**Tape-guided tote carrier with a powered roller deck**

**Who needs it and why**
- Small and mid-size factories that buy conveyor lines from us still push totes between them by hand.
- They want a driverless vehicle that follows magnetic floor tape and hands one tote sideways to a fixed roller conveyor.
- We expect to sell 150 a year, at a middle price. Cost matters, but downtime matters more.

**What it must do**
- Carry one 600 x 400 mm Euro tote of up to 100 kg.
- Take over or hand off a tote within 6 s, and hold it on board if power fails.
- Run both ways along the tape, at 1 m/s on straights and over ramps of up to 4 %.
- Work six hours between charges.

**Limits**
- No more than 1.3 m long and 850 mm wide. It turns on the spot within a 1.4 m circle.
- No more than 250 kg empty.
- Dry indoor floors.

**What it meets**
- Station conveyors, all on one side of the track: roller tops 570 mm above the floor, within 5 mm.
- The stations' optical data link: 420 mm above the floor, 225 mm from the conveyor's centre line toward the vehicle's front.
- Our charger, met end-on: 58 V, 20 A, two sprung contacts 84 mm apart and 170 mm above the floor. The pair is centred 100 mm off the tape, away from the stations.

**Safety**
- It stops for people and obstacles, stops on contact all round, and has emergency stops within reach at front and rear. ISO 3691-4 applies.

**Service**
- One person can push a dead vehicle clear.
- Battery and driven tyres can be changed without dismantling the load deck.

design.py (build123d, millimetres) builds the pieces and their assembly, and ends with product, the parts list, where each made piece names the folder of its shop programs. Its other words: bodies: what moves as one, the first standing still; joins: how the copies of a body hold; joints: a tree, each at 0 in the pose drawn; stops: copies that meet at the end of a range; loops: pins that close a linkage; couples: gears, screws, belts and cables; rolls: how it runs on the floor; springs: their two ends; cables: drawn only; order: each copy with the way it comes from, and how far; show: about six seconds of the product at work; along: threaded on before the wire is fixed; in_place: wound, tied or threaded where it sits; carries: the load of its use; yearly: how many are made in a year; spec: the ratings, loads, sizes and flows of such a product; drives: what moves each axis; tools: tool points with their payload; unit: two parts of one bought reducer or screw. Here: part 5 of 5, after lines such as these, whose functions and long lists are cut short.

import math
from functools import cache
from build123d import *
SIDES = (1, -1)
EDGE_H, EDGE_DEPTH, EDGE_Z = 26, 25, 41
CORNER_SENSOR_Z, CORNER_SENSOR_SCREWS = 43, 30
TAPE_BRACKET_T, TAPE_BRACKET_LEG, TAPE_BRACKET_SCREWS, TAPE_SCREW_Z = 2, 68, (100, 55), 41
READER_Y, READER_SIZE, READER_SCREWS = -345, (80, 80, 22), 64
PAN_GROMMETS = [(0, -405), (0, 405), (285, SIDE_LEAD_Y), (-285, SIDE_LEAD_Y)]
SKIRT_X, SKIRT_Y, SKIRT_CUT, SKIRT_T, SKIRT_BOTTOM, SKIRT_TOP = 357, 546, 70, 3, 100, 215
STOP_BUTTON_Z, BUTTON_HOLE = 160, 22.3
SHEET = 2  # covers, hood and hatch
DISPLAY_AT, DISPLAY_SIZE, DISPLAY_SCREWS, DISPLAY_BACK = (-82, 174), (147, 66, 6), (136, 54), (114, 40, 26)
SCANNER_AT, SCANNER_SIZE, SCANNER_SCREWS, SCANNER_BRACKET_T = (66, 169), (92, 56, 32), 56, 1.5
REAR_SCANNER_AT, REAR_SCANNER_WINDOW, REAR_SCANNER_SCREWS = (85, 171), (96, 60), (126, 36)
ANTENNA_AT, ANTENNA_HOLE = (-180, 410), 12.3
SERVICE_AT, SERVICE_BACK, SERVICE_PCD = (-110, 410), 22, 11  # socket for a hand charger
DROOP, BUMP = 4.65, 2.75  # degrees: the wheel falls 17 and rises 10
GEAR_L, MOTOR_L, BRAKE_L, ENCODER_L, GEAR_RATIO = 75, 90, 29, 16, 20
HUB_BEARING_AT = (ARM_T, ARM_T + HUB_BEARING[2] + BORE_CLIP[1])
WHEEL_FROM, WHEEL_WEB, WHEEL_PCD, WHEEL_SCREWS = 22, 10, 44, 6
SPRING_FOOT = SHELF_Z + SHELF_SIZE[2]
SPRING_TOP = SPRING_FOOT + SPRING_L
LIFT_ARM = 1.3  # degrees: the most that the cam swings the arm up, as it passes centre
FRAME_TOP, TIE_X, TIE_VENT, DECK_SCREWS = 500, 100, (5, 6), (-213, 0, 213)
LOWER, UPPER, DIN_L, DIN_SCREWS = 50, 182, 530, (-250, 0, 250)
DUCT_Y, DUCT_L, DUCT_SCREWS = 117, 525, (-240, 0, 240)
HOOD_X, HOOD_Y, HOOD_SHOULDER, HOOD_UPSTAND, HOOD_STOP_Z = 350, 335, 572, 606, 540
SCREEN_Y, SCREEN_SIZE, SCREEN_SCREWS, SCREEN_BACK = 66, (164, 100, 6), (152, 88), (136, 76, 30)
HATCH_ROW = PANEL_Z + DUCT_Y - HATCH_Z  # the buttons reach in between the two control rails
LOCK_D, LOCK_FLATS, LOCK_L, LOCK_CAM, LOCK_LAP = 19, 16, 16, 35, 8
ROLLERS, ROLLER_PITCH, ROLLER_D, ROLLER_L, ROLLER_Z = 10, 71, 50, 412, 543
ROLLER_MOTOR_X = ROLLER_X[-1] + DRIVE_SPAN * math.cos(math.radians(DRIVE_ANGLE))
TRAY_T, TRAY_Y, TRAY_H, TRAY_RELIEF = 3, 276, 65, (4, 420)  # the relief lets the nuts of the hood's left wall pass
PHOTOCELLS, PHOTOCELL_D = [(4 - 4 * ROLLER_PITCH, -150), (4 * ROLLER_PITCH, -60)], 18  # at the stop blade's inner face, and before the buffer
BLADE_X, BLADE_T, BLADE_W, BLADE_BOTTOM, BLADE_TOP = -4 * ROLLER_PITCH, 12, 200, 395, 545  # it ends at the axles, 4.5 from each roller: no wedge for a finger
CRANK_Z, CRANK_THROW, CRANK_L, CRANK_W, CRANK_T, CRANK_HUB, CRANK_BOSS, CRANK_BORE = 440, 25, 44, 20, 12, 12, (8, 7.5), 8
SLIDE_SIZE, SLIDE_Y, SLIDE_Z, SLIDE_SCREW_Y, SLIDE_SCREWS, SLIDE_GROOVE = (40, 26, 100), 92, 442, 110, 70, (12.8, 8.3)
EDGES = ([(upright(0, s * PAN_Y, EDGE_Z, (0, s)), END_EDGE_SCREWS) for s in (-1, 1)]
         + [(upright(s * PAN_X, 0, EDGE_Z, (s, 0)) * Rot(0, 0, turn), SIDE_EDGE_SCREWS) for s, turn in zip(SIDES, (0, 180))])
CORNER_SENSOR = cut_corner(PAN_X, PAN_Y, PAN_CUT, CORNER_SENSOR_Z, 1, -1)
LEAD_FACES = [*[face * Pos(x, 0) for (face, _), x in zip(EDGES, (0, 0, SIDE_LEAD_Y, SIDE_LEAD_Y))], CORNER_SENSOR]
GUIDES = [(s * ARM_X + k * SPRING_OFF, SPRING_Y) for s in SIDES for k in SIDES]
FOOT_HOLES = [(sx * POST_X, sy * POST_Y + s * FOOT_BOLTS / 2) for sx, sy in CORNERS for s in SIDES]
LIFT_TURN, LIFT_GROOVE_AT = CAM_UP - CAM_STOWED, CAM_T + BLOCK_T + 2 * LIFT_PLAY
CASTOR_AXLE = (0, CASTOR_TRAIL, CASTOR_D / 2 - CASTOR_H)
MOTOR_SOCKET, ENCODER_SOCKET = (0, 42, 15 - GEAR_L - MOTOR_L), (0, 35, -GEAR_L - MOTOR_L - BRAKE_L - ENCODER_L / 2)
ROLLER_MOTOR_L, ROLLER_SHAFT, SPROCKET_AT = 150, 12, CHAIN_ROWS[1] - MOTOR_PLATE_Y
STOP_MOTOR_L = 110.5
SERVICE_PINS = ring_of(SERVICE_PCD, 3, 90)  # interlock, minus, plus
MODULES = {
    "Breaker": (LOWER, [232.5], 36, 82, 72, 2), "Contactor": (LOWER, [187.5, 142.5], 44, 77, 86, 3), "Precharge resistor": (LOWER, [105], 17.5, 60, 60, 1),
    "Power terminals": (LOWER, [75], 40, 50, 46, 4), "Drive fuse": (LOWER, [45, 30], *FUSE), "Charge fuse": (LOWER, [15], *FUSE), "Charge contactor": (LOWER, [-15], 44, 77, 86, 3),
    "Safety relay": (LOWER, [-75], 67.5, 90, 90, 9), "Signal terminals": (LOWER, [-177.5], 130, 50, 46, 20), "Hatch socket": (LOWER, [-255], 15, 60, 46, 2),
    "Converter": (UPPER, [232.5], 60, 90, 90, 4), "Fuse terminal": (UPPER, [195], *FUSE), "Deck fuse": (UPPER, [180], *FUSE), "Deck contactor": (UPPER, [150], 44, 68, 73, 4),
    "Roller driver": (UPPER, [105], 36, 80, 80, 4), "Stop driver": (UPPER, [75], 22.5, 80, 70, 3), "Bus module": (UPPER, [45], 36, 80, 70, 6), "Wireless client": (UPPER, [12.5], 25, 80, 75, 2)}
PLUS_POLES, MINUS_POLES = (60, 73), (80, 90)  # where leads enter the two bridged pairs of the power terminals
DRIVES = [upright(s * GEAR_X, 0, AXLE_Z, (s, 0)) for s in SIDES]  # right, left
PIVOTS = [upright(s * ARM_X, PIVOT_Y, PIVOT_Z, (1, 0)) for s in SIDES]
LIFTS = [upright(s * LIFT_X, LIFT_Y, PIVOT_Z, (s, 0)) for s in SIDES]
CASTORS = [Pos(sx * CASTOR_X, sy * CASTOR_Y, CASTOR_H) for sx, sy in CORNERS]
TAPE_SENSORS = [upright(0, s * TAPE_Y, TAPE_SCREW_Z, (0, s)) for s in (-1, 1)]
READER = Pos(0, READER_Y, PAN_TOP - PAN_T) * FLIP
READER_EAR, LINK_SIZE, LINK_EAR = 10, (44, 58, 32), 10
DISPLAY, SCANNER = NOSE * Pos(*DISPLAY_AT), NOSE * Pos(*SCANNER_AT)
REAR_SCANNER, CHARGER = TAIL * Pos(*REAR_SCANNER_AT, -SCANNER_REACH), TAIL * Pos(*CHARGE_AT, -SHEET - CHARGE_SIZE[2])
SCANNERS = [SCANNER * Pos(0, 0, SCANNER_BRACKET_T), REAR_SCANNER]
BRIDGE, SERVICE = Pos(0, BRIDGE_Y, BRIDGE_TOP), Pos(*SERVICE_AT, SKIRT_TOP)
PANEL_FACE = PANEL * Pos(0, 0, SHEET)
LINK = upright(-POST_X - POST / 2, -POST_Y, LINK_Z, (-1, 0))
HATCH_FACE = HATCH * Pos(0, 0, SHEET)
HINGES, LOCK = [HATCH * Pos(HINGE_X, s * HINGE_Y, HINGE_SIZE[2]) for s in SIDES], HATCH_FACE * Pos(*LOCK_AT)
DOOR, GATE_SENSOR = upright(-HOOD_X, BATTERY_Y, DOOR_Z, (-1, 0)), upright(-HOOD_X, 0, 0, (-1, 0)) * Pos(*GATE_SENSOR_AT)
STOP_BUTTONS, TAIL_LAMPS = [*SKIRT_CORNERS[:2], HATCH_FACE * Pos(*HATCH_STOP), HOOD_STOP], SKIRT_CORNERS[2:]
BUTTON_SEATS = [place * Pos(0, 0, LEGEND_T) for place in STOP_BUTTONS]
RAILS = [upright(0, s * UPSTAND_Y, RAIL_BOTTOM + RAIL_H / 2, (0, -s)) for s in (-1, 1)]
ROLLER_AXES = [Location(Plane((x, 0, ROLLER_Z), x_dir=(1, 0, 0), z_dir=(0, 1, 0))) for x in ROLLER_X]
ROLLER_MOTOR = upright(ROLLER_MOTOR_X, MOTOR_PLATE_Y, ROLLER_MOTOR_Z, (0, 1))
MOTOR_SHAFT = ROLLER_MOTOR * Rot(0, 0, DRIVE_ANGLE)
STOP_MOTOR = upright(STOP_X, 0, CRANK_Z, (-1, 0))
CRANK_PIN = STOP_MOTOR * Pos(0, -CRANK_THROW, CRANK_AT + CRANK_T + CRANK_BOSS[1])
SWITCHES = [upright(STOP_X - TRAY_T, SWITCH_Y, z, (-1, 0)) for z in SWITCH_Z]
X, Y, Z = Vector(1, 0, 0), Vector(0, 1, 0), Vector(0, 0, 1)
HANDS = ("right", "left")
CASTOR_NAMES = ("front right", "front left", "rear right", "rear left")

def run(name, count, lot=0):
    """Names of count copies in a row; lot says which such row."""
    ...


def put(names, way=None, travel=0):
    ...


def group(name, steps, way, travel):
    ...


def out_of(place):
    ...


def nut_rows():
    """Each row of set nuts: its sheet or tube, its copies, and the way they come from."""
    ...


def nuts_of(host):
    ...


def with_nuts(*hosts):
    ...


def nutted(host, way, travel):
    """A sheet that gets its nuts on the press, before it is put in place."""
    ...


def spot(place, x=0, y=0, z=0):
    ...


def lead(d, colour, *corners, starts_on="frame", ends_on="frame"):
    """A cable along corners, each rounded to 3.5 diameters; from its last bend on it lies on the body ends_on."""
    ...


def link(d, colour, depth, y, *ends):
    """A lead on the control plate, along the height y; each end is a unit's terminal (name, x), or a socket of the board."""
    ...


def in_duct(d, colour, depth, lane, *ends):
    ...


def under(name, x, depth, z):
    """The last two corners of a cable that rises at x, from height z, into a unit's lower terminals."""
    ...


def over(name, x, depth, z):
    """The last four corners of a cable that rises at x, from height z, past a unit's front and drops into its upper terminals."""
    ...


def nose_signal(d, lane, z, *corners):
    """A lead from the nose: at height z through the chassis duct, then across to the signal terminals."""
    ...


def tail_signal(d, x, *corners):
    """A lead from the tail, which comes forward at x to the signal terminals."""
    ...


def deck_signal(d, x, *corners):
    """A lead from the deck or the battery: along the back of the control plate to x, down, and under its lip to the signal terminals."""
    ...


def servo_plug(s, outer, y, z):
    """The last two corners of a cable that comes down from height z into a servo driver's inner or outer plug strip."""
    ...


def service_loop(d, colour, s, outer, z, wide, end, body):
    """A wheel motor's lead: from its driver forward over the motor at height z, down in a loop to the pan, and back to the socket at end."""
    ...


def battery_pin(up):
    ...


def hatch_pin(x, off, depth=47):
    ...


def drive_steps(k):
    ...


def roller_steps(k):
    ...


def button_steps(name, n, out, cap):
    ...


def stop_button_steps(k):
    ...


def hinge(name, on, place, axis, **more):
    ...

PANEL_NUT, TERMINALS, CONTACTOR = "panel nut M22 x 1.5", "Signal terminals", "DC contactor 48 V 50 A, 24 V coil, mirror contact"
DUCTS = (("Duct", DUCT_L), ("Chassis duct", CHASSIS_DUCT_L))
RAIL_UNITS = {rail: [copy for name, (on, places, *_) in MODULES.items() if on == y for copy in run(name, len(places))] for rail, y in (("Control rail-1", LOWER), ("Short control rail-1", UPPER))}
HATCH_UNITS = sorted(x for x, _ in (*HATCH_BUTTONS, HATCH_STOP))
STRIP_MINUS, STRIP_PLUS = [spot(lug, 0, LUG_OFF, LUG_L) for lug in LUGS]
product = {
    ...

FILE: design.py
    "bodies": {
        "frame": ["Base pan-1"],
        **{f"{hand} arm": [f"{name}-{k + 1}" for name in ("Swing arm", "Pivot tube", "Spring shelf", "Bearing housing", "Housing circlip", "Hub seal", "Gearbox case", "Motor stator", "Motor brake", "Motor encoder")]
           + run("Pivot bush", 2, k) + run("Hub bearing outer", 2, k) + run("Motor screw", 4, k) + run("Housing screw", 4, k) for k, hand in enumerate(HANDS)},
        **{f"{hand} wheel": [f"{name}-{k + 1}" for name in ("Wheel hub", "Hub circlip", "Hub key", "Gearbox output", "Wheel core", "Wheel tread")]
           + run("Hub bearing inner", 2, k) + run("Wheel screw", WHEEL_SCREWS, k) for k, hand in enumerate(HANDS)},
        **{f"{hand} rotor": [f"Motor rotor-{k + 1}", f"Gearbox input-{k + 1}"] for k, hand in enumerate(HANDS)},
        **{f"{name} swivel": [f"Castor fork-{k + 1}"] for k, name in enumerate(CASTOR_NAMES)},
        **{f"{name} castor": [f"Castor wheel-{k + 1}"] for k, name in enumerate(CASTOR_NAMES)},
        "conveyor": ["Roller motor shaft-1", "Sprocket key-1", "Motor sprocket-1", "Sprocket set screw-1"],
        **{f"roller {k + 1}": [f"{name}-{k + 1}" for name in ("Roller tube", "Roller sleeve", "Roller cap", "Sprocket head")] + run("Roller bearing outer", 2, k) for k in range(ROLLERS)},
        "stop crank": ["Stop motor shaft-1", "Stop crank-1", "Crank set screw-1", "Crank pin screw-1", "Crank bearing inner-1"],
        "crank roller": ["Crank bearing outer-1"],
        "stop blade": ["Stop blade-1"],
        **{f"{hand} lift": [f"Lift shaft-{k + 1}", f"Lift cam-{k + 1}", f"Pivot circlip-{k + 5}"] for k, hand in enumerate(HANDS)},
        "hatch": ["Hatch-1", *nuts_of("Hatch-1"), *run("Hinge moving leaf", 2), *run("Hinge screw", 4), "Hatch lock-1", "Hatch lock nut-1", "Touch screen-1", "Touch screen glass-1",
                  *run("Screen screw", 4), "Sounder-1", "Sounder nut-1", *[f"Stop button {part}-3" for part in ("ring", "body", "head", "nut", "contacts")],
                  *[copy for part in ("body", "cap", "nut", "contacts") for copy in run(f"Push button {part}", 3)]],
        "hatch lock": ["Hatch lock plug-1", "Hatch lock cam-1"],
    },
    "joins": [
        # MIG: chassis, swing arms and upper frame
        *[[tube, other, "weld"] for tube in run("Cross tube", 4) for other in ("Base pan-1", *run("Side wall", 2))],
        *[[wall, other, "weld"] for wall in run("Side wall", 2) for other in ("Base pan-1", *run("Castor deck", 2))],
        *[[f"Castor deck-{k + 1}", tube, "weld"] for k in range(2) for tube in run("Cross tube", 2, k)],
        *[[f"Lifting eye-{k + 1}", f"Castor deck-{k // 2 + 1}", "weld"] for k in range(4)],
        *[[f"Swing arm-{n}", f"{name}-{n}", "weld"] for n in (1, 2) for name in ("Pivot tube", "Spring shelf")],
        *[[f"Wheel guard-{n}", other, "weld"] for n in (1, 2) for other in ("Base pan-1", f"Side wall-{n}")], ["Cable bridge-1", "Base pan-1", "weld"],
        *[[f"Lift cam-{n}", f"Lift shaft-{n}", "weld"] for n in (1, 2)],
        *[[f"Post-{k + 1}", other, "weld"] for k in range(4) for other in (f"Foot plate-{k + 1}", f"Top rail-{k // 2 + 1}")],
        *[[tie, top, "weld"] for tie in run("Tie rail", 2) for top in run("Top rail", 2)],
        ["Motor plate-1", "Post-3", "weld"], ["Motor plate-1", "Top rail-2", "weld"],
        # TIG, ground flush: skirt and hood
        ["Skirt half-1", "Skirt half-2", "weld"], *[[half, "Rim plate-1", "weld"] for half in run("Skirt half", 2)],
        *[[f"Grip pocket-{k + 1}", f"Skirt half-{k % 2 + 1}", "weld"] for k in range(4)],
        *[[end, side, "weld"] for end in ("Hood front-1", "Hood rear-1") for side in ("Hood right-1", "Hood left-1")],
        ["Hood foot-1", "Hood front-1", "weld"], ["Hood foot-2", "Hood rear-1", "weld"], *[[pilot, f"Hood {end}-1", "weld"] for k, end in enumerate(("front", "rear")) for pilot in run("Hood pilot", 2, k)],
        *[[name, host, "press" if "clinch" in name else "crimp"] for host, names, _ in nut_rows() for name in names],
        ["Tote buffer-1", "Hood right-1", "glue"], *[[mark, "Base pan-1", "glue"] for mark in run("Centre mark", 4)],
        *[[f"{name} lid-1", f"{name}-1", "snap"] for name, _ in DUCTS], ["Battery plug-1", "Battery-1", "snap"],
        *[[grommet, "Base pan-1", "snap"] for grommet in run("Grommet", 4)], *[[bush, "Base pan-1", "press"] for bush in run("Lead bush", 5)],
        *[[f"{name} safety edge-{n}", f"{name} bumper rail-{n}", "snap"] for name in ("End", "Side") for n in (1, 2)],
        *[[unit, rail, "snap"] for rail, units in RAIL_UNITS.items() for unit in units],
        *[join for k in range(2) for join in (
            *[[bush, f"Pivot tube-{k + 1}", "press"] for bush in run("Pivot bush", 2, k)],
            *[[clip, f"Pivot pin-{k + 1}", "snap"] for clip in run("Pivot circlip", 2, k)],
            [f"Pivot circlip-{k + 5}", f"Lift shaft-{k + 1}", "snap"], *[[dowel, f"Drive plate-{k + 1}", "press"] for dowel in run("Dowel", 5, k)],
            *[[outer, f"Bearing housing-{k + 1}", "press"] for outer in run("Hub bearing outer", 2, k)],
            *[[inner, f"Wheel hub-{k + 1}", "press"] for inner in run("Hub bearing inner", 2, k)],
            [f"Hub seal-{k + 1}", f"Bearing housing-{k + 1}", "press"], [f"Hub circlip-{k + 1}", f"Wheel hub-{k + 1}", "snap"],
            [f"Housing circlip-{k + 1}", f"Bearing housing-{k + 1}", "snap"])],
        *[[f"Bump ring-{n}", f"Spring cap-{n}", "glue"] for n in range(1, 5)],
        *[join for n in range(1, ROLLERS + 1) for join in (
            [f"Roller sleeve-{n}", f"Roller tube-{n}", "glue"], *[[f"{name}-{n}", f"Roller tube-{n}", "press"] for name in ("Roller cap", "Sprocket head")],
            [f"Roller bearing outer-{2 * n - 1}", f"Roller cap-{n}", "press"], [f"Roller bearing outer-{2 * n}", f"Sprocket head-{n}", "press"])],
    ],
    "joints": [
        *[joint for hand, pivot, drive in zip(HANDS, PIVOTS, DRIVES) for joint in (
            hinge(f"{hand} arm", "frame", pivot.position, X, range=[-DROOP, BUMP]),
            hinge(f"{hand} wheel", f"{hand} arm", spot(drive, z=HUB_BEARING_AT[1]), X),
            hinge(f"{hand} rotor", f"{hand} arm", spot(drive, z=-GEAR_L), X))],
        *[joint for name, castor in zip(CASTOR_NAMES, CASTORS) for joint in (
            hinge(f"{name} swivel", "frame", castor.position, Z), hinge(f"{name} castor", f"{name} swivel", spot(castor, *CASTOR_AXLE), X))],
        hinge("conveyor", "frame", ROLLER_MOTOR.position, Y),
        *[hinge(f"roller {k + 1}", "frame", axis.position, Y) for k, axis in enumerate(ROLLER_AXES)],
        hinge("stop crank", "frame", STOP_MOTOR.position, X),
        hinge("crank roller", "stop crank", CRANK_PIN.position, X),
        {"name": "stop blade", "type": "slide", "on": "frame", "moves": "stop blade", "at": [BLADE_X, 0, SLIDE_Z], "axis": [0, 0, 1], "range": [0, 2 * CRANK_THROW]},
        *[hinge(f"{hand} lift", "frame", lift.position, X, range=[0, round(LIFT_TURN)], after={f"{hand} arm": LIFT_ARM}) for hand, lift in zip(HANDS, LIFTS)],
        hinge("hatch", "frame", HINGES[0].position, -Z, range=[0, 180], after={"hatch lock": 90}, holds_by=["Hatch lock cam-1", "Hood rear-1"]),
        hinge("hatch lock", "hatch", LOCK.position, Y, range=[0, 90], holds_by=["Hatch lock plug-1", "Hatch lock-1"]),
    ],
    "stops": [
        *[{"joint": f"{hand} arm", "at": angle, "between": [f"Spring shelf-{k + 1}", f"{name}-{2 * k + 1}"]} for k, hand in enumerate(HANDS) for angle, name in ((-DROOP, "Guide pin"), (BUMP, "Bump ring"))],
        *[{"joint": f"{hand} lift", "at": angle, "between": [f"Lift cam-{k + 1}", f"Drive plate-{k + 1}"]} for k, hand in enumerate(HANDS) for angle in (0, round(LIFT_TURN))],
        {"joint": "hatch", "at": 0, "between": ["Hatch-1", "Hood rear-1"]}, {"joint": "hatch", "at": 180, "between": ["Hinge moving leaf-1", "Hinge fixed leaf-1"]},
    ],
    "loops": [{"type": "slot", "between": ["stop blade", "crank roller"], "at": [BLADE_X, 0, CRANK_Z - CRANK_THROW], "axis": [1, 0, 0], "along": [0, 1, 0]}],
    "couples": [
        *[{"follows": f"{hand} rotor", "drive": f"{hand} wheel", "ratio": GEAR_RATIO, "between": [f"Gearbox input-{k + 1}", f"Gearbox output-{k + 1}"], "unit": True} for k, hand in enumerate(HANDS)],
        {"follows": f"roller {ROLLERS}", "drive": "conveyor", "between": [f"Sprocket head-{ROLLERS}", "Motor sprocket-1"], "belt": "Drive chain-1"},
        *[{"follows": f"roller {n}", "drive": f"roller {n + 1}", "between": [f"Sprocket head-{n}", f"Sprocket head-{n + 1}"], "belt": f"Roller chain-{n}"} for n in range(ROLLERS - 1, 0, -1)],
    ],
    "springs": [{"copy": f"Spring-{k + 1}", "from": [f"{HANDS[k // 2]} arm", [x, y, SPRING_FOOT]], "to": ["frame", [x, y, SPRING_TOP]]} for k, (x, y) in enumerate(GUIDES)],
    "rolls": {"along": [0, -1, 0], "wheels": [[f"{hand} wheel", f"Wheel tread-{k + 1}"] for k, hand in enumerate(HANDS)]
              + [[f"{name} castor", f"Castor wheel-{k + 1}"] for k, name in enumerate(CASTOR_NAMES)]},
    "drives": [
        *[{"joint": f"{hand} wheel", "by": [f"Motor stator-{k + 1}", f"Motor rotor-{k + 1}"], "rated": 23, "peak": 60, "speed": 900, "brake": True} for k, hand in enumerate(HANDS)],
        {"joint": "conveyor", "by": ["Roller motor-1", "Roller motor shaft-1"], "rated": 4.5, "peak": 7, "speed": 600, "brake": True},
        {"joint": "stop crank", "by": ["Stop motor-1", "Stop motor shaft-1"], "rated": 3, "peak": 6, "speed": 360},
    ],
    "tools": [{"on": "Deck tray-1", "at": [0, 0, ROLLER_Z + ROLLER_D / 2], "payload_kg": 100}],
    "carries": [{"on": run("Roller sleeve", ROLLERS)[1:], "newtons": 1000}],
    # Supply rails and wiring
    #   48 V, 40 A: battery, plug, breaker, two contactors in series, power terminals, and a 20 A fuse for each servo driver (2.5 mm2; 10 A rated, 30 A peak).
    #     Each driver's minus returns to the power terminals' minus pair, as do the converter's and both chargers'. Each contactor switches one pole, top to bottom.
    #     The first contactor charges the drivers through the resistor across the second. The hatch's power button switches the battery's own output, through its data lead.
    #   24 V, 15 A: converter, behind the breaker and a 15 A fuse; its plus and its 0 V go to the signal terminals. Through the 3 A branch fuses it feeds board (0.6 A),
    #     wireless client (by the board's socket), safety relay, bus module, sensors, screen, and the servo drivers' logic. 3.3 V, 0.5 A: made on the board.
    #   24 V, 1 A through the safety relay's contacts, in the yellow leads: the only supply of both brakes (0.3 A each), and both drivers' safe torque off.
    #   24 V, 10 A through the deck fuse and the deck contactor: roller driver (5 A at most, and 0.3 A for the brake) and stop driver (3.2 A at most), with a 0 V lead of their own from the converter.
    #   Charge, 58 V 20 A: the tail's plus strip, charge contactor, 25 A fuse, breaker. The strips are dead until the board closes that contactor at the charger's tag.
    #   Service charge, 58 V 20 A: the capped socket in the tail's cover bypasses the contactor and feeds the 25 A fuse, so a hand charger wakes and fills a flat pack
    #     with the board dead. The plug's third pin holds the drives off through the bus module.
    # Each wheel motor and its brake: a six-core lead from its servo driver; its encoder: a second lead. The board commands both over CAN.
    # Roller motor with its Hall sensors and brake: the roller driver. Stop motor: the stop driver, which brakes it at each end switch. Both leads pass the signal terminals.
    # Emergency stop: four stop buttons in one two-channel loop, and four safety edges on an 8k2 input each. The safety relay then cuts the brakes' supply and
    #   the torque, and drops both contactors and the deck contactor (their mirror contacts return in the coil leads), until the hatch's reset button is pressed.
    # Obstacle sensors: each near field has an input on the safety relay, whose state makes the board brake both wheel motors at 1.5 m/s²,
    #   so the vehicle stands after 0.8 s and 0.46 m. After 1.1 s the relay cuts brakes and torque, and it lets the vehicle go on by itself 2 s after the field is clear.
    #   The far field slows it. The bus module picks the field sets for speed, bend and station; docking is at 0.05 m/s.
    #   The front scanner stands ahead of its safety edge, so its near field is never under 0.2 m: stations lie beside the track, and the charger is met tail first.
    # CAN: servo drivers and tape sensors. RS-485: battery, reader, display, screen, roller driver, stop driver and bus module.
    # Board's inputs: stop switches, corner sensor, the front scanner's far field, start button, the safety relay's state.
    #   Its outputs: the charge contactor's coil, tail lamps, sounder. Bus module: the optical link's 8 + 8 bits, gate sensor, service socket, the rear scanner's far field, field sets.
    "cables": [
        # battery, charging and drive power
        *[lead(6, colour, pin, pin + Y * 35, (x, y, pin.Z), (x, y, 200), *under("Breaker", x, 25, 200))
          for colour, pin, x, y in (("red", battery_pin(17), -240, 172), ("black", battery_pin(2), -225, 165))],
        deck_signal(4, 130, battery_pin(-17)),
        lead(4.5, "black", STRIP_MINUS, STRIP_MINUS - Y * 40, (-MINUS_POLES[1], 320, STRIP_MINUS.Z), *under("Power terminals", -MINUS_POLES[1], 35, STRIP_MINUS.Z)),
        lead(4.5, "red", STRIP_PLUS, STRIP_PLUS - Y * 40, *over("Charge contactor", 0, 55, STRIP_PLUS.Z)),
        *[lead(d, colour, spot(SERVICE, *pin, -SERVICE_BACK), spot(SERVICE, *pin, z - SKIRT_TOP), (x, 320, z), *under(name, x, depth, z))
          for pin, (d, colour, name, x, depth, z) in zip(SERVICE_PINS, ((3, "grey", TERMINALS, 164, 39, 151), (4.5, "black", "Power terminals", -MINUS_POLES[1], 29, 175), (4.5, "red", "Charge fuse", -15, 25, 175)))],
        *[lead(4, "red", *under("Drive fuse", x, 30, 205)[::-1], *servo_plug(s, False, 40, 205)) for s, x in zip(SIDES, (-30, -45))],
        *[lead(4, "black", *under("Power terminals", -MINUS_POLES[0], depth, 198)[::-1], *servo_plug(s, False, 48, 198)) for s, depth in zip(SIDES, (20, 12))],
        *[lead(4, "yellow", *under("Safety relay", x, 20, 188)[::-1], *servo_plug(s, True, 48, 188)) for s, x in zip(SIDES, (90, 60))],
        lead(4, "violet", *under(TERMINALS, 118, 9, 180)[::-1], *servo_plug(1, False, 15, 180)),
        lead(4, "violet", *servo_plug(1, False, -10, 118)[::-1], *servo_plug(-1, False, -10, 118)),
        *[service_loop(d, colour, s, outer, z, wide, spot(drive, *socket), f"{hand} arm") for s, hand, drive in zip(SIDES, HANDS, DRIVES)
          for d, colour, outer, z, wide, socket in ((8, "orange", True, 170, 60, MOTOR_SOCKET), (5, "green", False, 150, 38, ENCODER_SOCKET))],
        # control plate
        link(4.5, "red", 25, -13, ("Contactor", 195), ("Contactor", 150)),
        link(3, "red", 31, -13, ("Contactor", 150), ("Precharge resistor", 105)),
        lead(4.5, "red", *under("Charge fuse", -15, 44, 222)[::-1], *under("Charge contactor", 0, 14, 222)),
        link(3, "red", 40, 240, ("Fuse terminal", 195), ("Converter", 225)),
        link(3, "blue", 40, 240, ("Deck fuse", 180), ("Deck contactor", 135)),
        link(3, "black", 46, 240, ("Converter", 240), ("Roller driver", 110)),
        link(3, "black", 40, 240, ("Roller driver", 110), ("Stop driver", 75)),
        in_duct(4.5, "red", 14, 8, ("Breaker", 240), ("Contactor", 195)),
        in_duct(4.5, "red", 9, -3, ("Contactor", 150), ("Power terminals", PLUS_POLES[1])),
        in_duct(4.5, "black", 39, 3, ("Breaker", 225), ("Power terminals", MINUS_POLES[1])),
        in_duct(3, "red", 29, -3, ("Contactor", 150), ("Precharge resistor", 105)),
        in_duct(4, "red", 39, 3, ("Power terminals", PLUS_POLES[1]), ("Drive fuse", 44)),
        in_duct(4, "red", 9, 3, ("Power terminals", PLUS_POLES[0]), ("Drive fuse", 30)),
        in_duct(4.5, "red", 39, 8, ("Breaker", 240), ("Charge fuse", 15)),
        in_duct(3, "red", 9, 8, ("Breaker", 240), ("Fuse terminal", 195)),
        in_duct(3, "black", 29, 3, ("Power terminals", MINUS_POLES[1]), ("Converter", 210)),
        in_duct(3.5, "blue", 19, -8, ("Converter", 255), (TERMINALS, -122)),
        in_duct(3.5, "black", 19, -3, ("Converter", 240), (TERMINALS, -135)),
        in_duct(3, "blue", 24, 8, ("Converter", 225), ("Deck fuse", 180)),
        in_duct(3, "blue", 34, -8, ("Deck contactor", 135), ("Roller driver", 105)),
        in_duct(3, "blue", 29, 8, ("Deck contactor", 135), ("Stop driver", 75)),
        in_duct(3, "yellow", 9, 8, ("Safety relay", -45), ("Contactor", 180)),
        in_duct(3, "yellow", 14, 3, ("Safety relay", -60), ("Contactor", 135)),
        in_duct(3, "yellow", 24, -8, ("Safety relay", -75), ("Deck contactor", 165)),
        in_duct(4, "yellow", 14, -3, ("Safety relay", -90), (TERMINALS, -135)),
        in_duct(3, "blue", 29, -3, ("Charge contactor", -30), (TERMINALS, -195)),
        in_duct(5, "black", 19, 3, ("Roller driver", 90), (TERMINALS, -150)),
        in_duct(4, "grey", 24, -3, ("Stop driver", 75), (TERMINALS, -165)),
        in_duct(5, "grey", 24, 3, ("Bus module", 45), (TERMINALS, -180)),
        in_duct(4, "grey", 39, -8, ("Hatch socket", -255), (TERMINALS, -225)),
        in_duct(3, "violet", 34, -8, ("Wireless client", 15), "wireless"),
        in_duct(3, "blue", 39, 3, (TERMINALS, -120), "supply"),
        in_duct(4, "grey", 34, -8, (TERMINALS, -210), "inputs"),
        in_duct(4, "grey", 39, 8, (TERMINALS, -195), "outputs"),
        in_duct(3, "violet", 34, 8, (TERMINALS, -150), "buses"),
        # nose and underside
        nose_signal(4, -1, 163, spot(DISPLAY, z=-DISPLAY_BACK[2]), (DISPLAY_AT[0], -480, DISPLAY_AT[1]), (-7, -330, 163)),
        nose_signal(4.5, 1, 163, spot(SCANNERS[0]), (SCANNER_AT[0], -480, SCANNER_AT[1]), (7, -330, 163)),
        *[nose_signal(4, s, 152, spot(seat, z=-47), spot(seat, z=-90), (7 * s, -300, 152)) for s, seat in zip(SIDES, BUTTON_SEATS)],
        nose_signal(4, 0, 163, spot(BUTTON_SEATS[3], y=-19, z=-38), spot(BUTTON_SEATS[3], y=163 - HOOD_STOP_Z, z=-38)),  # with a plug behind the nose cover
        nose_signal(4.5, 0, 141, spot(READER), (0, READER_Y, 141)),
        nose_signal(4.5, 0, 152, spot(TAPE_SENSORS[0]), (0, -409, TAPE_SCREW_Z), (0, -409, 152)),
        nose_signal(3, -1, 141, spot(LEAD_FACES[0], z=5.2), (0, -518, EDGE_Z), (-110, -518, EDGE_Z), (-110, -402, EDGE_Z), (-3, -402, EDGE_Z), (-3, -402, 141), (-7, -370, 141)),

        nose_signal(3, 1, 141, spot(CORNER_SENSOR), spot(CORNER_SENSOR, z=-30), (125, -486, CORNER_SENSOR_Z), (125, -402, CORNER_SENSOR_Z), (3, -402, CORNER_SENSOR_Z), (3, -402, 141), (7, -370, 141)),
        *[lead(3, "grey", spot(face, z=5.2), (x, y, EDGE_Z), (x, y, 72), *under(TERMINALS, to, 25, 72)) for face, (x, y), to in zip(LEAD_FACES[2:], PAN_GROMMETS[2:], (224, 200))],
        # tail
        tail_signal(4, 236, spot(TAIL_LAMPS[0], z=-47), spot(TAIL_LAMPS[0], z=-80), (236, 380, STOP_BUTTON_Z)),
        tail_signal(4, 224, spot(TAIL_LAMPS[1], z=-47), spot(TAIL_LAMPS[1], z=-80), (-215, 428, 145), (224, 428, 145)),
        tail_signal(4.5, 188, spot(REAR_SCANNER), spot(REAR_SCANNER, z=-40), (188, 330, REAR_SCANNER_AT[1])),
        tail_signal(4.5, 212, spot(TAPE_SENSORS[1]), (0, 409, TAPE_SCREW_Z), (0, 409, 130), (212, 330, 130)),
        tail_signal(3, 200, spot(LEAD_FACES[1], z=5.2), (0, 518, EDGE_Z), (110, 518, EDGE_Z), (110, 402, EDGE_Z), (3, 402, EDGE_Z), (3, 402, 118), (200, 320, 118)),
        lead(3, "black", (*ANTENNA_AT, SKIRT_TOP - 14), (*ANTENNA_AT, 186),  # it crosses the duct close to its lid, clear of the hatch's wiring
             *[spot(PANEL_FACE, *p) for p in ((75, -43, 51), (75, DUCT_Y + 16, 51), (5, DUCT_Y + 16, 51), (5, DUCT_Y + 16, 91), (5, UPPER, 91), (5, UPPER, MODULES["Wireless client"][4]))]),
        # deck
        lead(7, "black", spot(ROLLER_MOTOR, z=-ROLLER_MOTOR_L), spot(ROLLER_MOTOR, z=-ROLLER_MOTOR_L - 30), (ROLLER_MOTOR_X, 42, 330), (232, 168, 330), (232, 168, 205), *under(TERMINALS, 232, 9, 205)),
        deck_signal(3, 140, spot(SWITCHES[0], z=-25), spot(SWITCHES[0], z=-60)),
        deck_signal(4, 150, (*PHOTOCELLS[0], FRAME_TOP + TRAY_T - 50), (*PHOTOCELLS[0], 410), (-120, PHOTOCELLS[0][1], 410)),
        deck_signal(4.5, 161, spot(LINK, x=-LINK_SIZE[0] / 2, z=17)),
        deck_signal(3, 171, spot(GATE_SENSOR, z=-SHEET), spot(GATE_SENSOR, z=-35), spot(GATE_SENSOR, y=-55, z=-35)),
        deck_signal(4, 180, spot(STOP_MOTOR, z=-STOP_MOTOR_L - 4.5), spot(STOP_MOTOR, z=-145)),
        deck_signal(3, 190, spot(SWITCHES[1], z=-25), spot(SWITCHES[1], z=-60), spot(SWITCHES[1], x=-45, y=-17, z=-60)),
        deck_signal(4, 212, (*PHOTOCELLS[1], FRAME_TOP + TRAY_T - 50), (*PHOTOCELLS[1], 375)),
        # hatch: one loom with a loop of slack at the hinges, which drops its cores at each unit in turn
        lead(6, "grey", spot(PANEL_FACE, -255, LOWER, 46), (255, 305, 285), (255, 305, 440), (150, 305, 440), hatch_pin(HATCH_UNITS[0], -60, 72), hatch_pin(HATCH_UNITS[0], -4, 72), hatch_pin(HATCH_UNITS[0], -4), ends_on="hatch"),
        *[lead(4, "grey", hatch_pin(a, 5), hatch_pin(a, 5, 66), hatch_pin(b, -5, 66), hatch_pin(b, -5), starts_on="hatch", ends_on="hatch") for a, b in zip(HATCH_UNITS, HATCH_UNITS[1:])],
        lead(4, "grey", spot(HATCH_FACE, -30, HATCH_ROW + 19, -38), spot(HATCH_FACE, -30, SCREEN_Y - 10, -48), spot(HATCH_FACE, -30, SCREEN_Y - 10, -SCREEN_BACK[2]), starts_on="hatch", ends_on="hatch"),
    ],
    "order": [
        put("Base pan-1"), *with_nuts("Base pan-1"), put(run("Cross tube", 4), Z, 60), put(run("Castor deck", 2), Z, 60), put("Side wall-1", X, 100), put("Side wall-2", -X, 100),
        put(run("Lifting eye", 4), Z, 60), put(run("Wheel guard", 2), Z, 160), *nutted("Cable bridge-1", Z, 80), put(run("Centre mark", 4), Z, 20),
        put(run("Grommet", 4), Z, 20), *[put(f"Lead bush-{k + 1}", -out_of(face), 10) for k, face in enumerate(LEAD_FACES)],
        *[put([f"Castor {part}-{n}" for part in ("plate", "fork", "wheel")], -Z, 110) for n in range(1, 5)], put(run("Castor bolt", 16), Z, 30),
        put(run("Castor nut", 16), -Z, 80),
        *[step for k, name in enumerate(("front", "rear")) for step in group(f"{name} tape sensor", [
            put(f"Tape sensor bracket-{k + 1}"), put(f"Tape sensor-{k + 1}", out_of(TAPE_SENSORS[k]), 20), put(run("Tape sensor screw", 2, k), -out_of(TAPE_SENSORS[k]), 80)], -Z, 40)],
        put(run("Tape bracket screw", 4), -Z, 40), put("RFID reader-1", -Z, 40), put(run("Reader screw", 4), -Z, 40),
        *[step for k, (face, _) in enumerate(EDGES) for name in [("End", "Side")[k // 2]] for step in (
            put(f"{name} bumper rail-{k % 2 + 1}", out_of(face), 20), put(run("Bumper screw", 4, k), out_of(face), 25), put(f"{name} safety edge-{k % 2 + 1}", out_of(face), 20))],
        put(["Corner sensor-1", "Corner sensor lens-1"], out_of(CORNER_SENSOR), 30), put(run("Corner sensor screw", 2), out_of(CORNER_SENSOR), 30),
        put(run("Servo driver", 2), Z, 170), put(run("Servo driver screw", 8), Z, 170),
        put("Chassis duct-1", Z, 60), put(run("Control rail screw", 11)[8:], Z, 60), put("Chassis duct lid-1", Z, 20),
        *group("skirt", [put("Rim plate-1"), *with_nuts("Rim plate-1"), *nutted("Skirt half-1", X, 400), *nutted("Skirt half-2", -X, 400), put(run("Grip pocket", 4), -Z, 110),
                         *stop_button_steps(0), *stop_button_steps(1),
                         *[step for k, lamp in enumerate(TAIL_LAMPS) for step in (put(f"Tail lamp-{k + 1}", out_of(lamp), 55), put(f"Tail lamp nut-{k + 1}", -out_of(lamp), 50))]], Z, 200),
        *group("battery tray", [put("Battery tray-1"), *with_nuts("Battery tray-1"), put(run("Battery runner", 2), Z, 70), put(run("Runner screw", 6), Z, 70)], Z, 40),
        put(run("Battery tray screw", 4), Z, 30),
        *group("upper frame", [put("Top rail-1"), put(run("Tie rail", 2), Y, 30), put("Top rail-2", Y, 30), put(run("Post", 4), -Z, 30), put(run("Foot plate", 4), -Z, 30), put("Motor plate-1", Y, 40),
                               *with_nuts(*run("Post", 4), *run("Top rail", 2))], Z, 100),
        put(run("Frame washer", 8), Z, 320), put(run("Frame bolt", 8), Z, 320),
        *[{"put": [name for name, (x, _) in zip(names, FOOT_HOLES) if x * s > 0], "path": [[0, 0, -20], [-60 * s, 0, 0], [0, 0, 60]]}
          for names in (run("Frame washer", 8, 1), run("Frame nut", 8)) for s in SIDES],
        *group("control gear", [put("Control plate-1"), *with_nuts("Control plate-1"), put([*RAIL_UNITS, "Duct-1"], Y, 20), put(run("Control rail screw", 8), Y, 50),
                                *[put(units, Y, 20) for units in RAIL_UNITS.values()], put(run("Standoff", 6), Y, 20), put("Controller board-1", Y, 20), put(run("Board screw", 6), Y, 20)], -Y, 100),
        put(run("Plate screw", 4), -Y, 30), put("Duct lid-1", Y, 15), put("Optical link-1", -X, 30), put(run("Link screw", 2), -X, 50),
        put(["Roller motor-1", "Roller motor shaft-1"], -Y, 50), put(run("Roller motor screw", 4), Y, 50), put("Sprocket key-1", Plane(MOTOR_SHAFT).x_dir, 15),
        put("Motor sprocket-1", Y, 35), put("Sprocket set screw-1", Plane(MOTOR_SHAFT).x_dir, 15),
        *group("deck", [
            put("Deck tray-1"), *with_nuts("Deck tray-1"), put("Chain guard-1", Z, 70), put(run("Guard screw", 3), Z, 70),
            *group("load stop", [
                put("Stop bracket-1"), *with_nuts("Stop bracket-1"), put(["Stop motor-1", "Stop motor shaft-1"], X, 30), put(run("Stop motor screw", 4), -X, 30), put(run("Stop switch", 2), -X, 35), put(run("Stop switch nut", 2), X, 30),
                put("Stop crank-1", -X, 20), put("Crank set screw-1", Z, 15), put(["Crank bearing inner-1", "Crank bearing outer-1"], -X, 15), put("Crank pin screw-1", -X, 25),
                put("Stop blade-1", -X, 20), put("Stop guide-1", -Y, 40), put("Stop guide-2", Y, 40), put(run("Stop guide washer", 4), -X, 10), put(run("Stop guide screw", 4), -X, 60)], -Z, 80),
            put(run("Stop bracket screw", 4), Z, 80), put(run("Photocell", 2), Z, 70), put(run("Photocell nut", 2), -Z, 60),
            *[step for k in range(ROLLERS) for step in roller_steps(k)], put(run("Axle keeper", 2), Z, 30), put(run("Keeper screw", 3), -Y, 20), put(run("Keeper screw", 3, 1), Y, 20)], Z, 140),
        put(run("Deck screw", 6), Z, 90), {"put": [*run("Roller chain", ROLLERS - 1), "Drive chain-1"], "in_place": "opened"},
        put(run("Chain cover post", 2), Y, 20), put("Chain cover-1", Y, 50), put(run("Chain cover screw", 2), Y, 20),
        *group("hood", [put("Hood front-1"), put("Hood right-1", X, 30), *nutted("Hood left-1", -X, 30), *nutted("Hood rear-1", Y, 200), put(run("Hood foot", 2), -Z, 20),
                        put(run("Hood pilot", 4), -Z, 320), put(run("Guide rail", 2), Z, 70),
                        *[step for k, rail in enumerate(RAILS) for step in (put(run("Rail bolt", 5, k), out_of(rail), 30), put(run("Rail washer", 5, k), -out_of(rail), 20),
                                                                            put(run("Rail nut", 5, k), -out_of(rail), 20), put(run("Rail end screw", 2, k), -out_of(rail), 20))],
                        put("Tote buffer-1", -X, 20), put("Gate sensor-1", -X, 20), put(run("Gate sensor screw", 2), -X, 25),
                        *stop_button_steps(3)], Z, 400),
        put(run("Hood washer", 4), Z, 20), put(run("Hood screw", 4), Z, 20),
        # What follows comes off in service with the hood left on. Hoisted by its four eyes, the vehicle is set on stands under the castors,
        # and the drive modules go in from below; their leads are plugged before they are raised.
        *drive_steps(0), *drive_steps(1), put(run("Drive plate screw", 12), -Z, 50),
        *nutted("Nose cover-1", Z, 110),
        {"group": "tail", "steps": [
            put("Tail cover-1"), put("Antenna-1", Z, 25), put("Antenna nut-1", -Z, 20), put("Service socket-1", Z, 30), put("Service socket nut-1", -Z, 30), put("Service socket cap-1", Z, 20),
            *group("charging plate", [put("Charge block-1"), put(run("Charge strip", 2), Y, 15), put(run("Charge strip screw", 4) + run("Charge stud", 2), Y, 30), put(run("Charge lug", 2), -Y, 20),
                                      put(run("Charge strip washer", 6), -Y, 20), put(run("Charge strip nut", 4) + run("Charge stud nut", 2), -Y, 20)], -Y, 30),
            put(run("Charge block screw", 4), Y, 25), put(run("Charge block washer", 4), -Y, 20), put(run("Charge block nut", 4), -Y, 20),
            *group("rear scanner", [put("Rear scanner bracket-1"), *with_nuts("Rear scanner bracket-1"), put(["Scanner-2", "Scanner lamp-2"], Y, 60), put(run("Scanner screw", 2, 1), -Y, 20)], -Y, 20),
            put(run("Scanner bracket screw", 7)[3:], Y, 20)]},
        {"put": ["@tail"], "path": [[0, 0, 4], [0, 70, 0], [0, 0, 110]]},
        put(run("Cover screw", 14), Z, 20), put(run("Cover screw", 26)[14:20], -Y, 20), put(run("Cover screw", 26)[20:], Y, 20),
        put(["Display-1", "Display glass-1", "Display key-1"], -Y, 40), put(run("Display screw", 4), -Y, 20),
        *group("scanner", [put("Scanner bracket-1"), put(["Scanner-1", "Scanner lamp-1"], -Y, 20), put(run("Scanner screw", 2), Y, 20)], -Y, 20), put(run("Scanner bracket screw", 3), -Y, 60),
        put("Chain lid-1", Y, 110), put(run("Hatch screw", 5, 1), Z, 20),
        {"group": "hatch", "steps": [
            put("Hatch-1"), *with_nuts("Hatch-1"), put(["Touch screen-1", "Touch screen glass-1"], Y, 40), put(run("Screen screw", 4), Y, 20),
            *[step for n in (1, 2, 3) for step in button_steps("Push button", n, Y, "cap")], *stop_button_steps(2), put("Sounder-1", Y, 55), put("Sounder nut-1", -Y, 55),
            put(["Hatch lock-1", "Hatch lock plug-1"], Y, 25), put("Hatch lock nut-1", -Y, 20), put("Hatch lock cam-1", -Y, 20),
            *[put([f"Hinge fixed leaf-{n}", f"Hinge moving leaf-{n}"], Y, 15) for n in (1, 2)], put(run("Hinge screw", 4), Y, 20)]},
        {"put": ["@hatch"], "path": [[LOCK_LAP + 1, 0, 0], [0, 70, 0]]}, put(run("Hinge screw", 4, 1), Y, 20),
        # The battery slides in level, by its handle, through the left wall.
        put("Battery-1", -X, 640), put(run("Battery screw", 4), -X, 80), {"put": ["Battery plug-1"], "path": [[0, 22, 0], [-25, 0, 0], [0, -25, 0], [-70, 0, 0]]},
        put("Battery door-1", -X, 20), put(run("Hatch screw", 5), -X, 20),
    ],
    "show": [
        {"move": {"roll": 300}, "seconds": 1.5},
        {"move": {"conveyor": 1620}, "seconds": 2.7, "steady": True},
        {"move": {"stop crank": 180}, "seconds": 0.5},
        {"move": {"roll": 0}, "seconds": 1.5},
        {"move": {"stop crank": 360}, "seconds": 0.5},
    ],
    "spec": {"grams": 200000, "size": [1164, 750, 622], "volts": 48, "watts": 250, "run_hours": 6},  # the mass is an estimate; watts: the mean over a shift
}
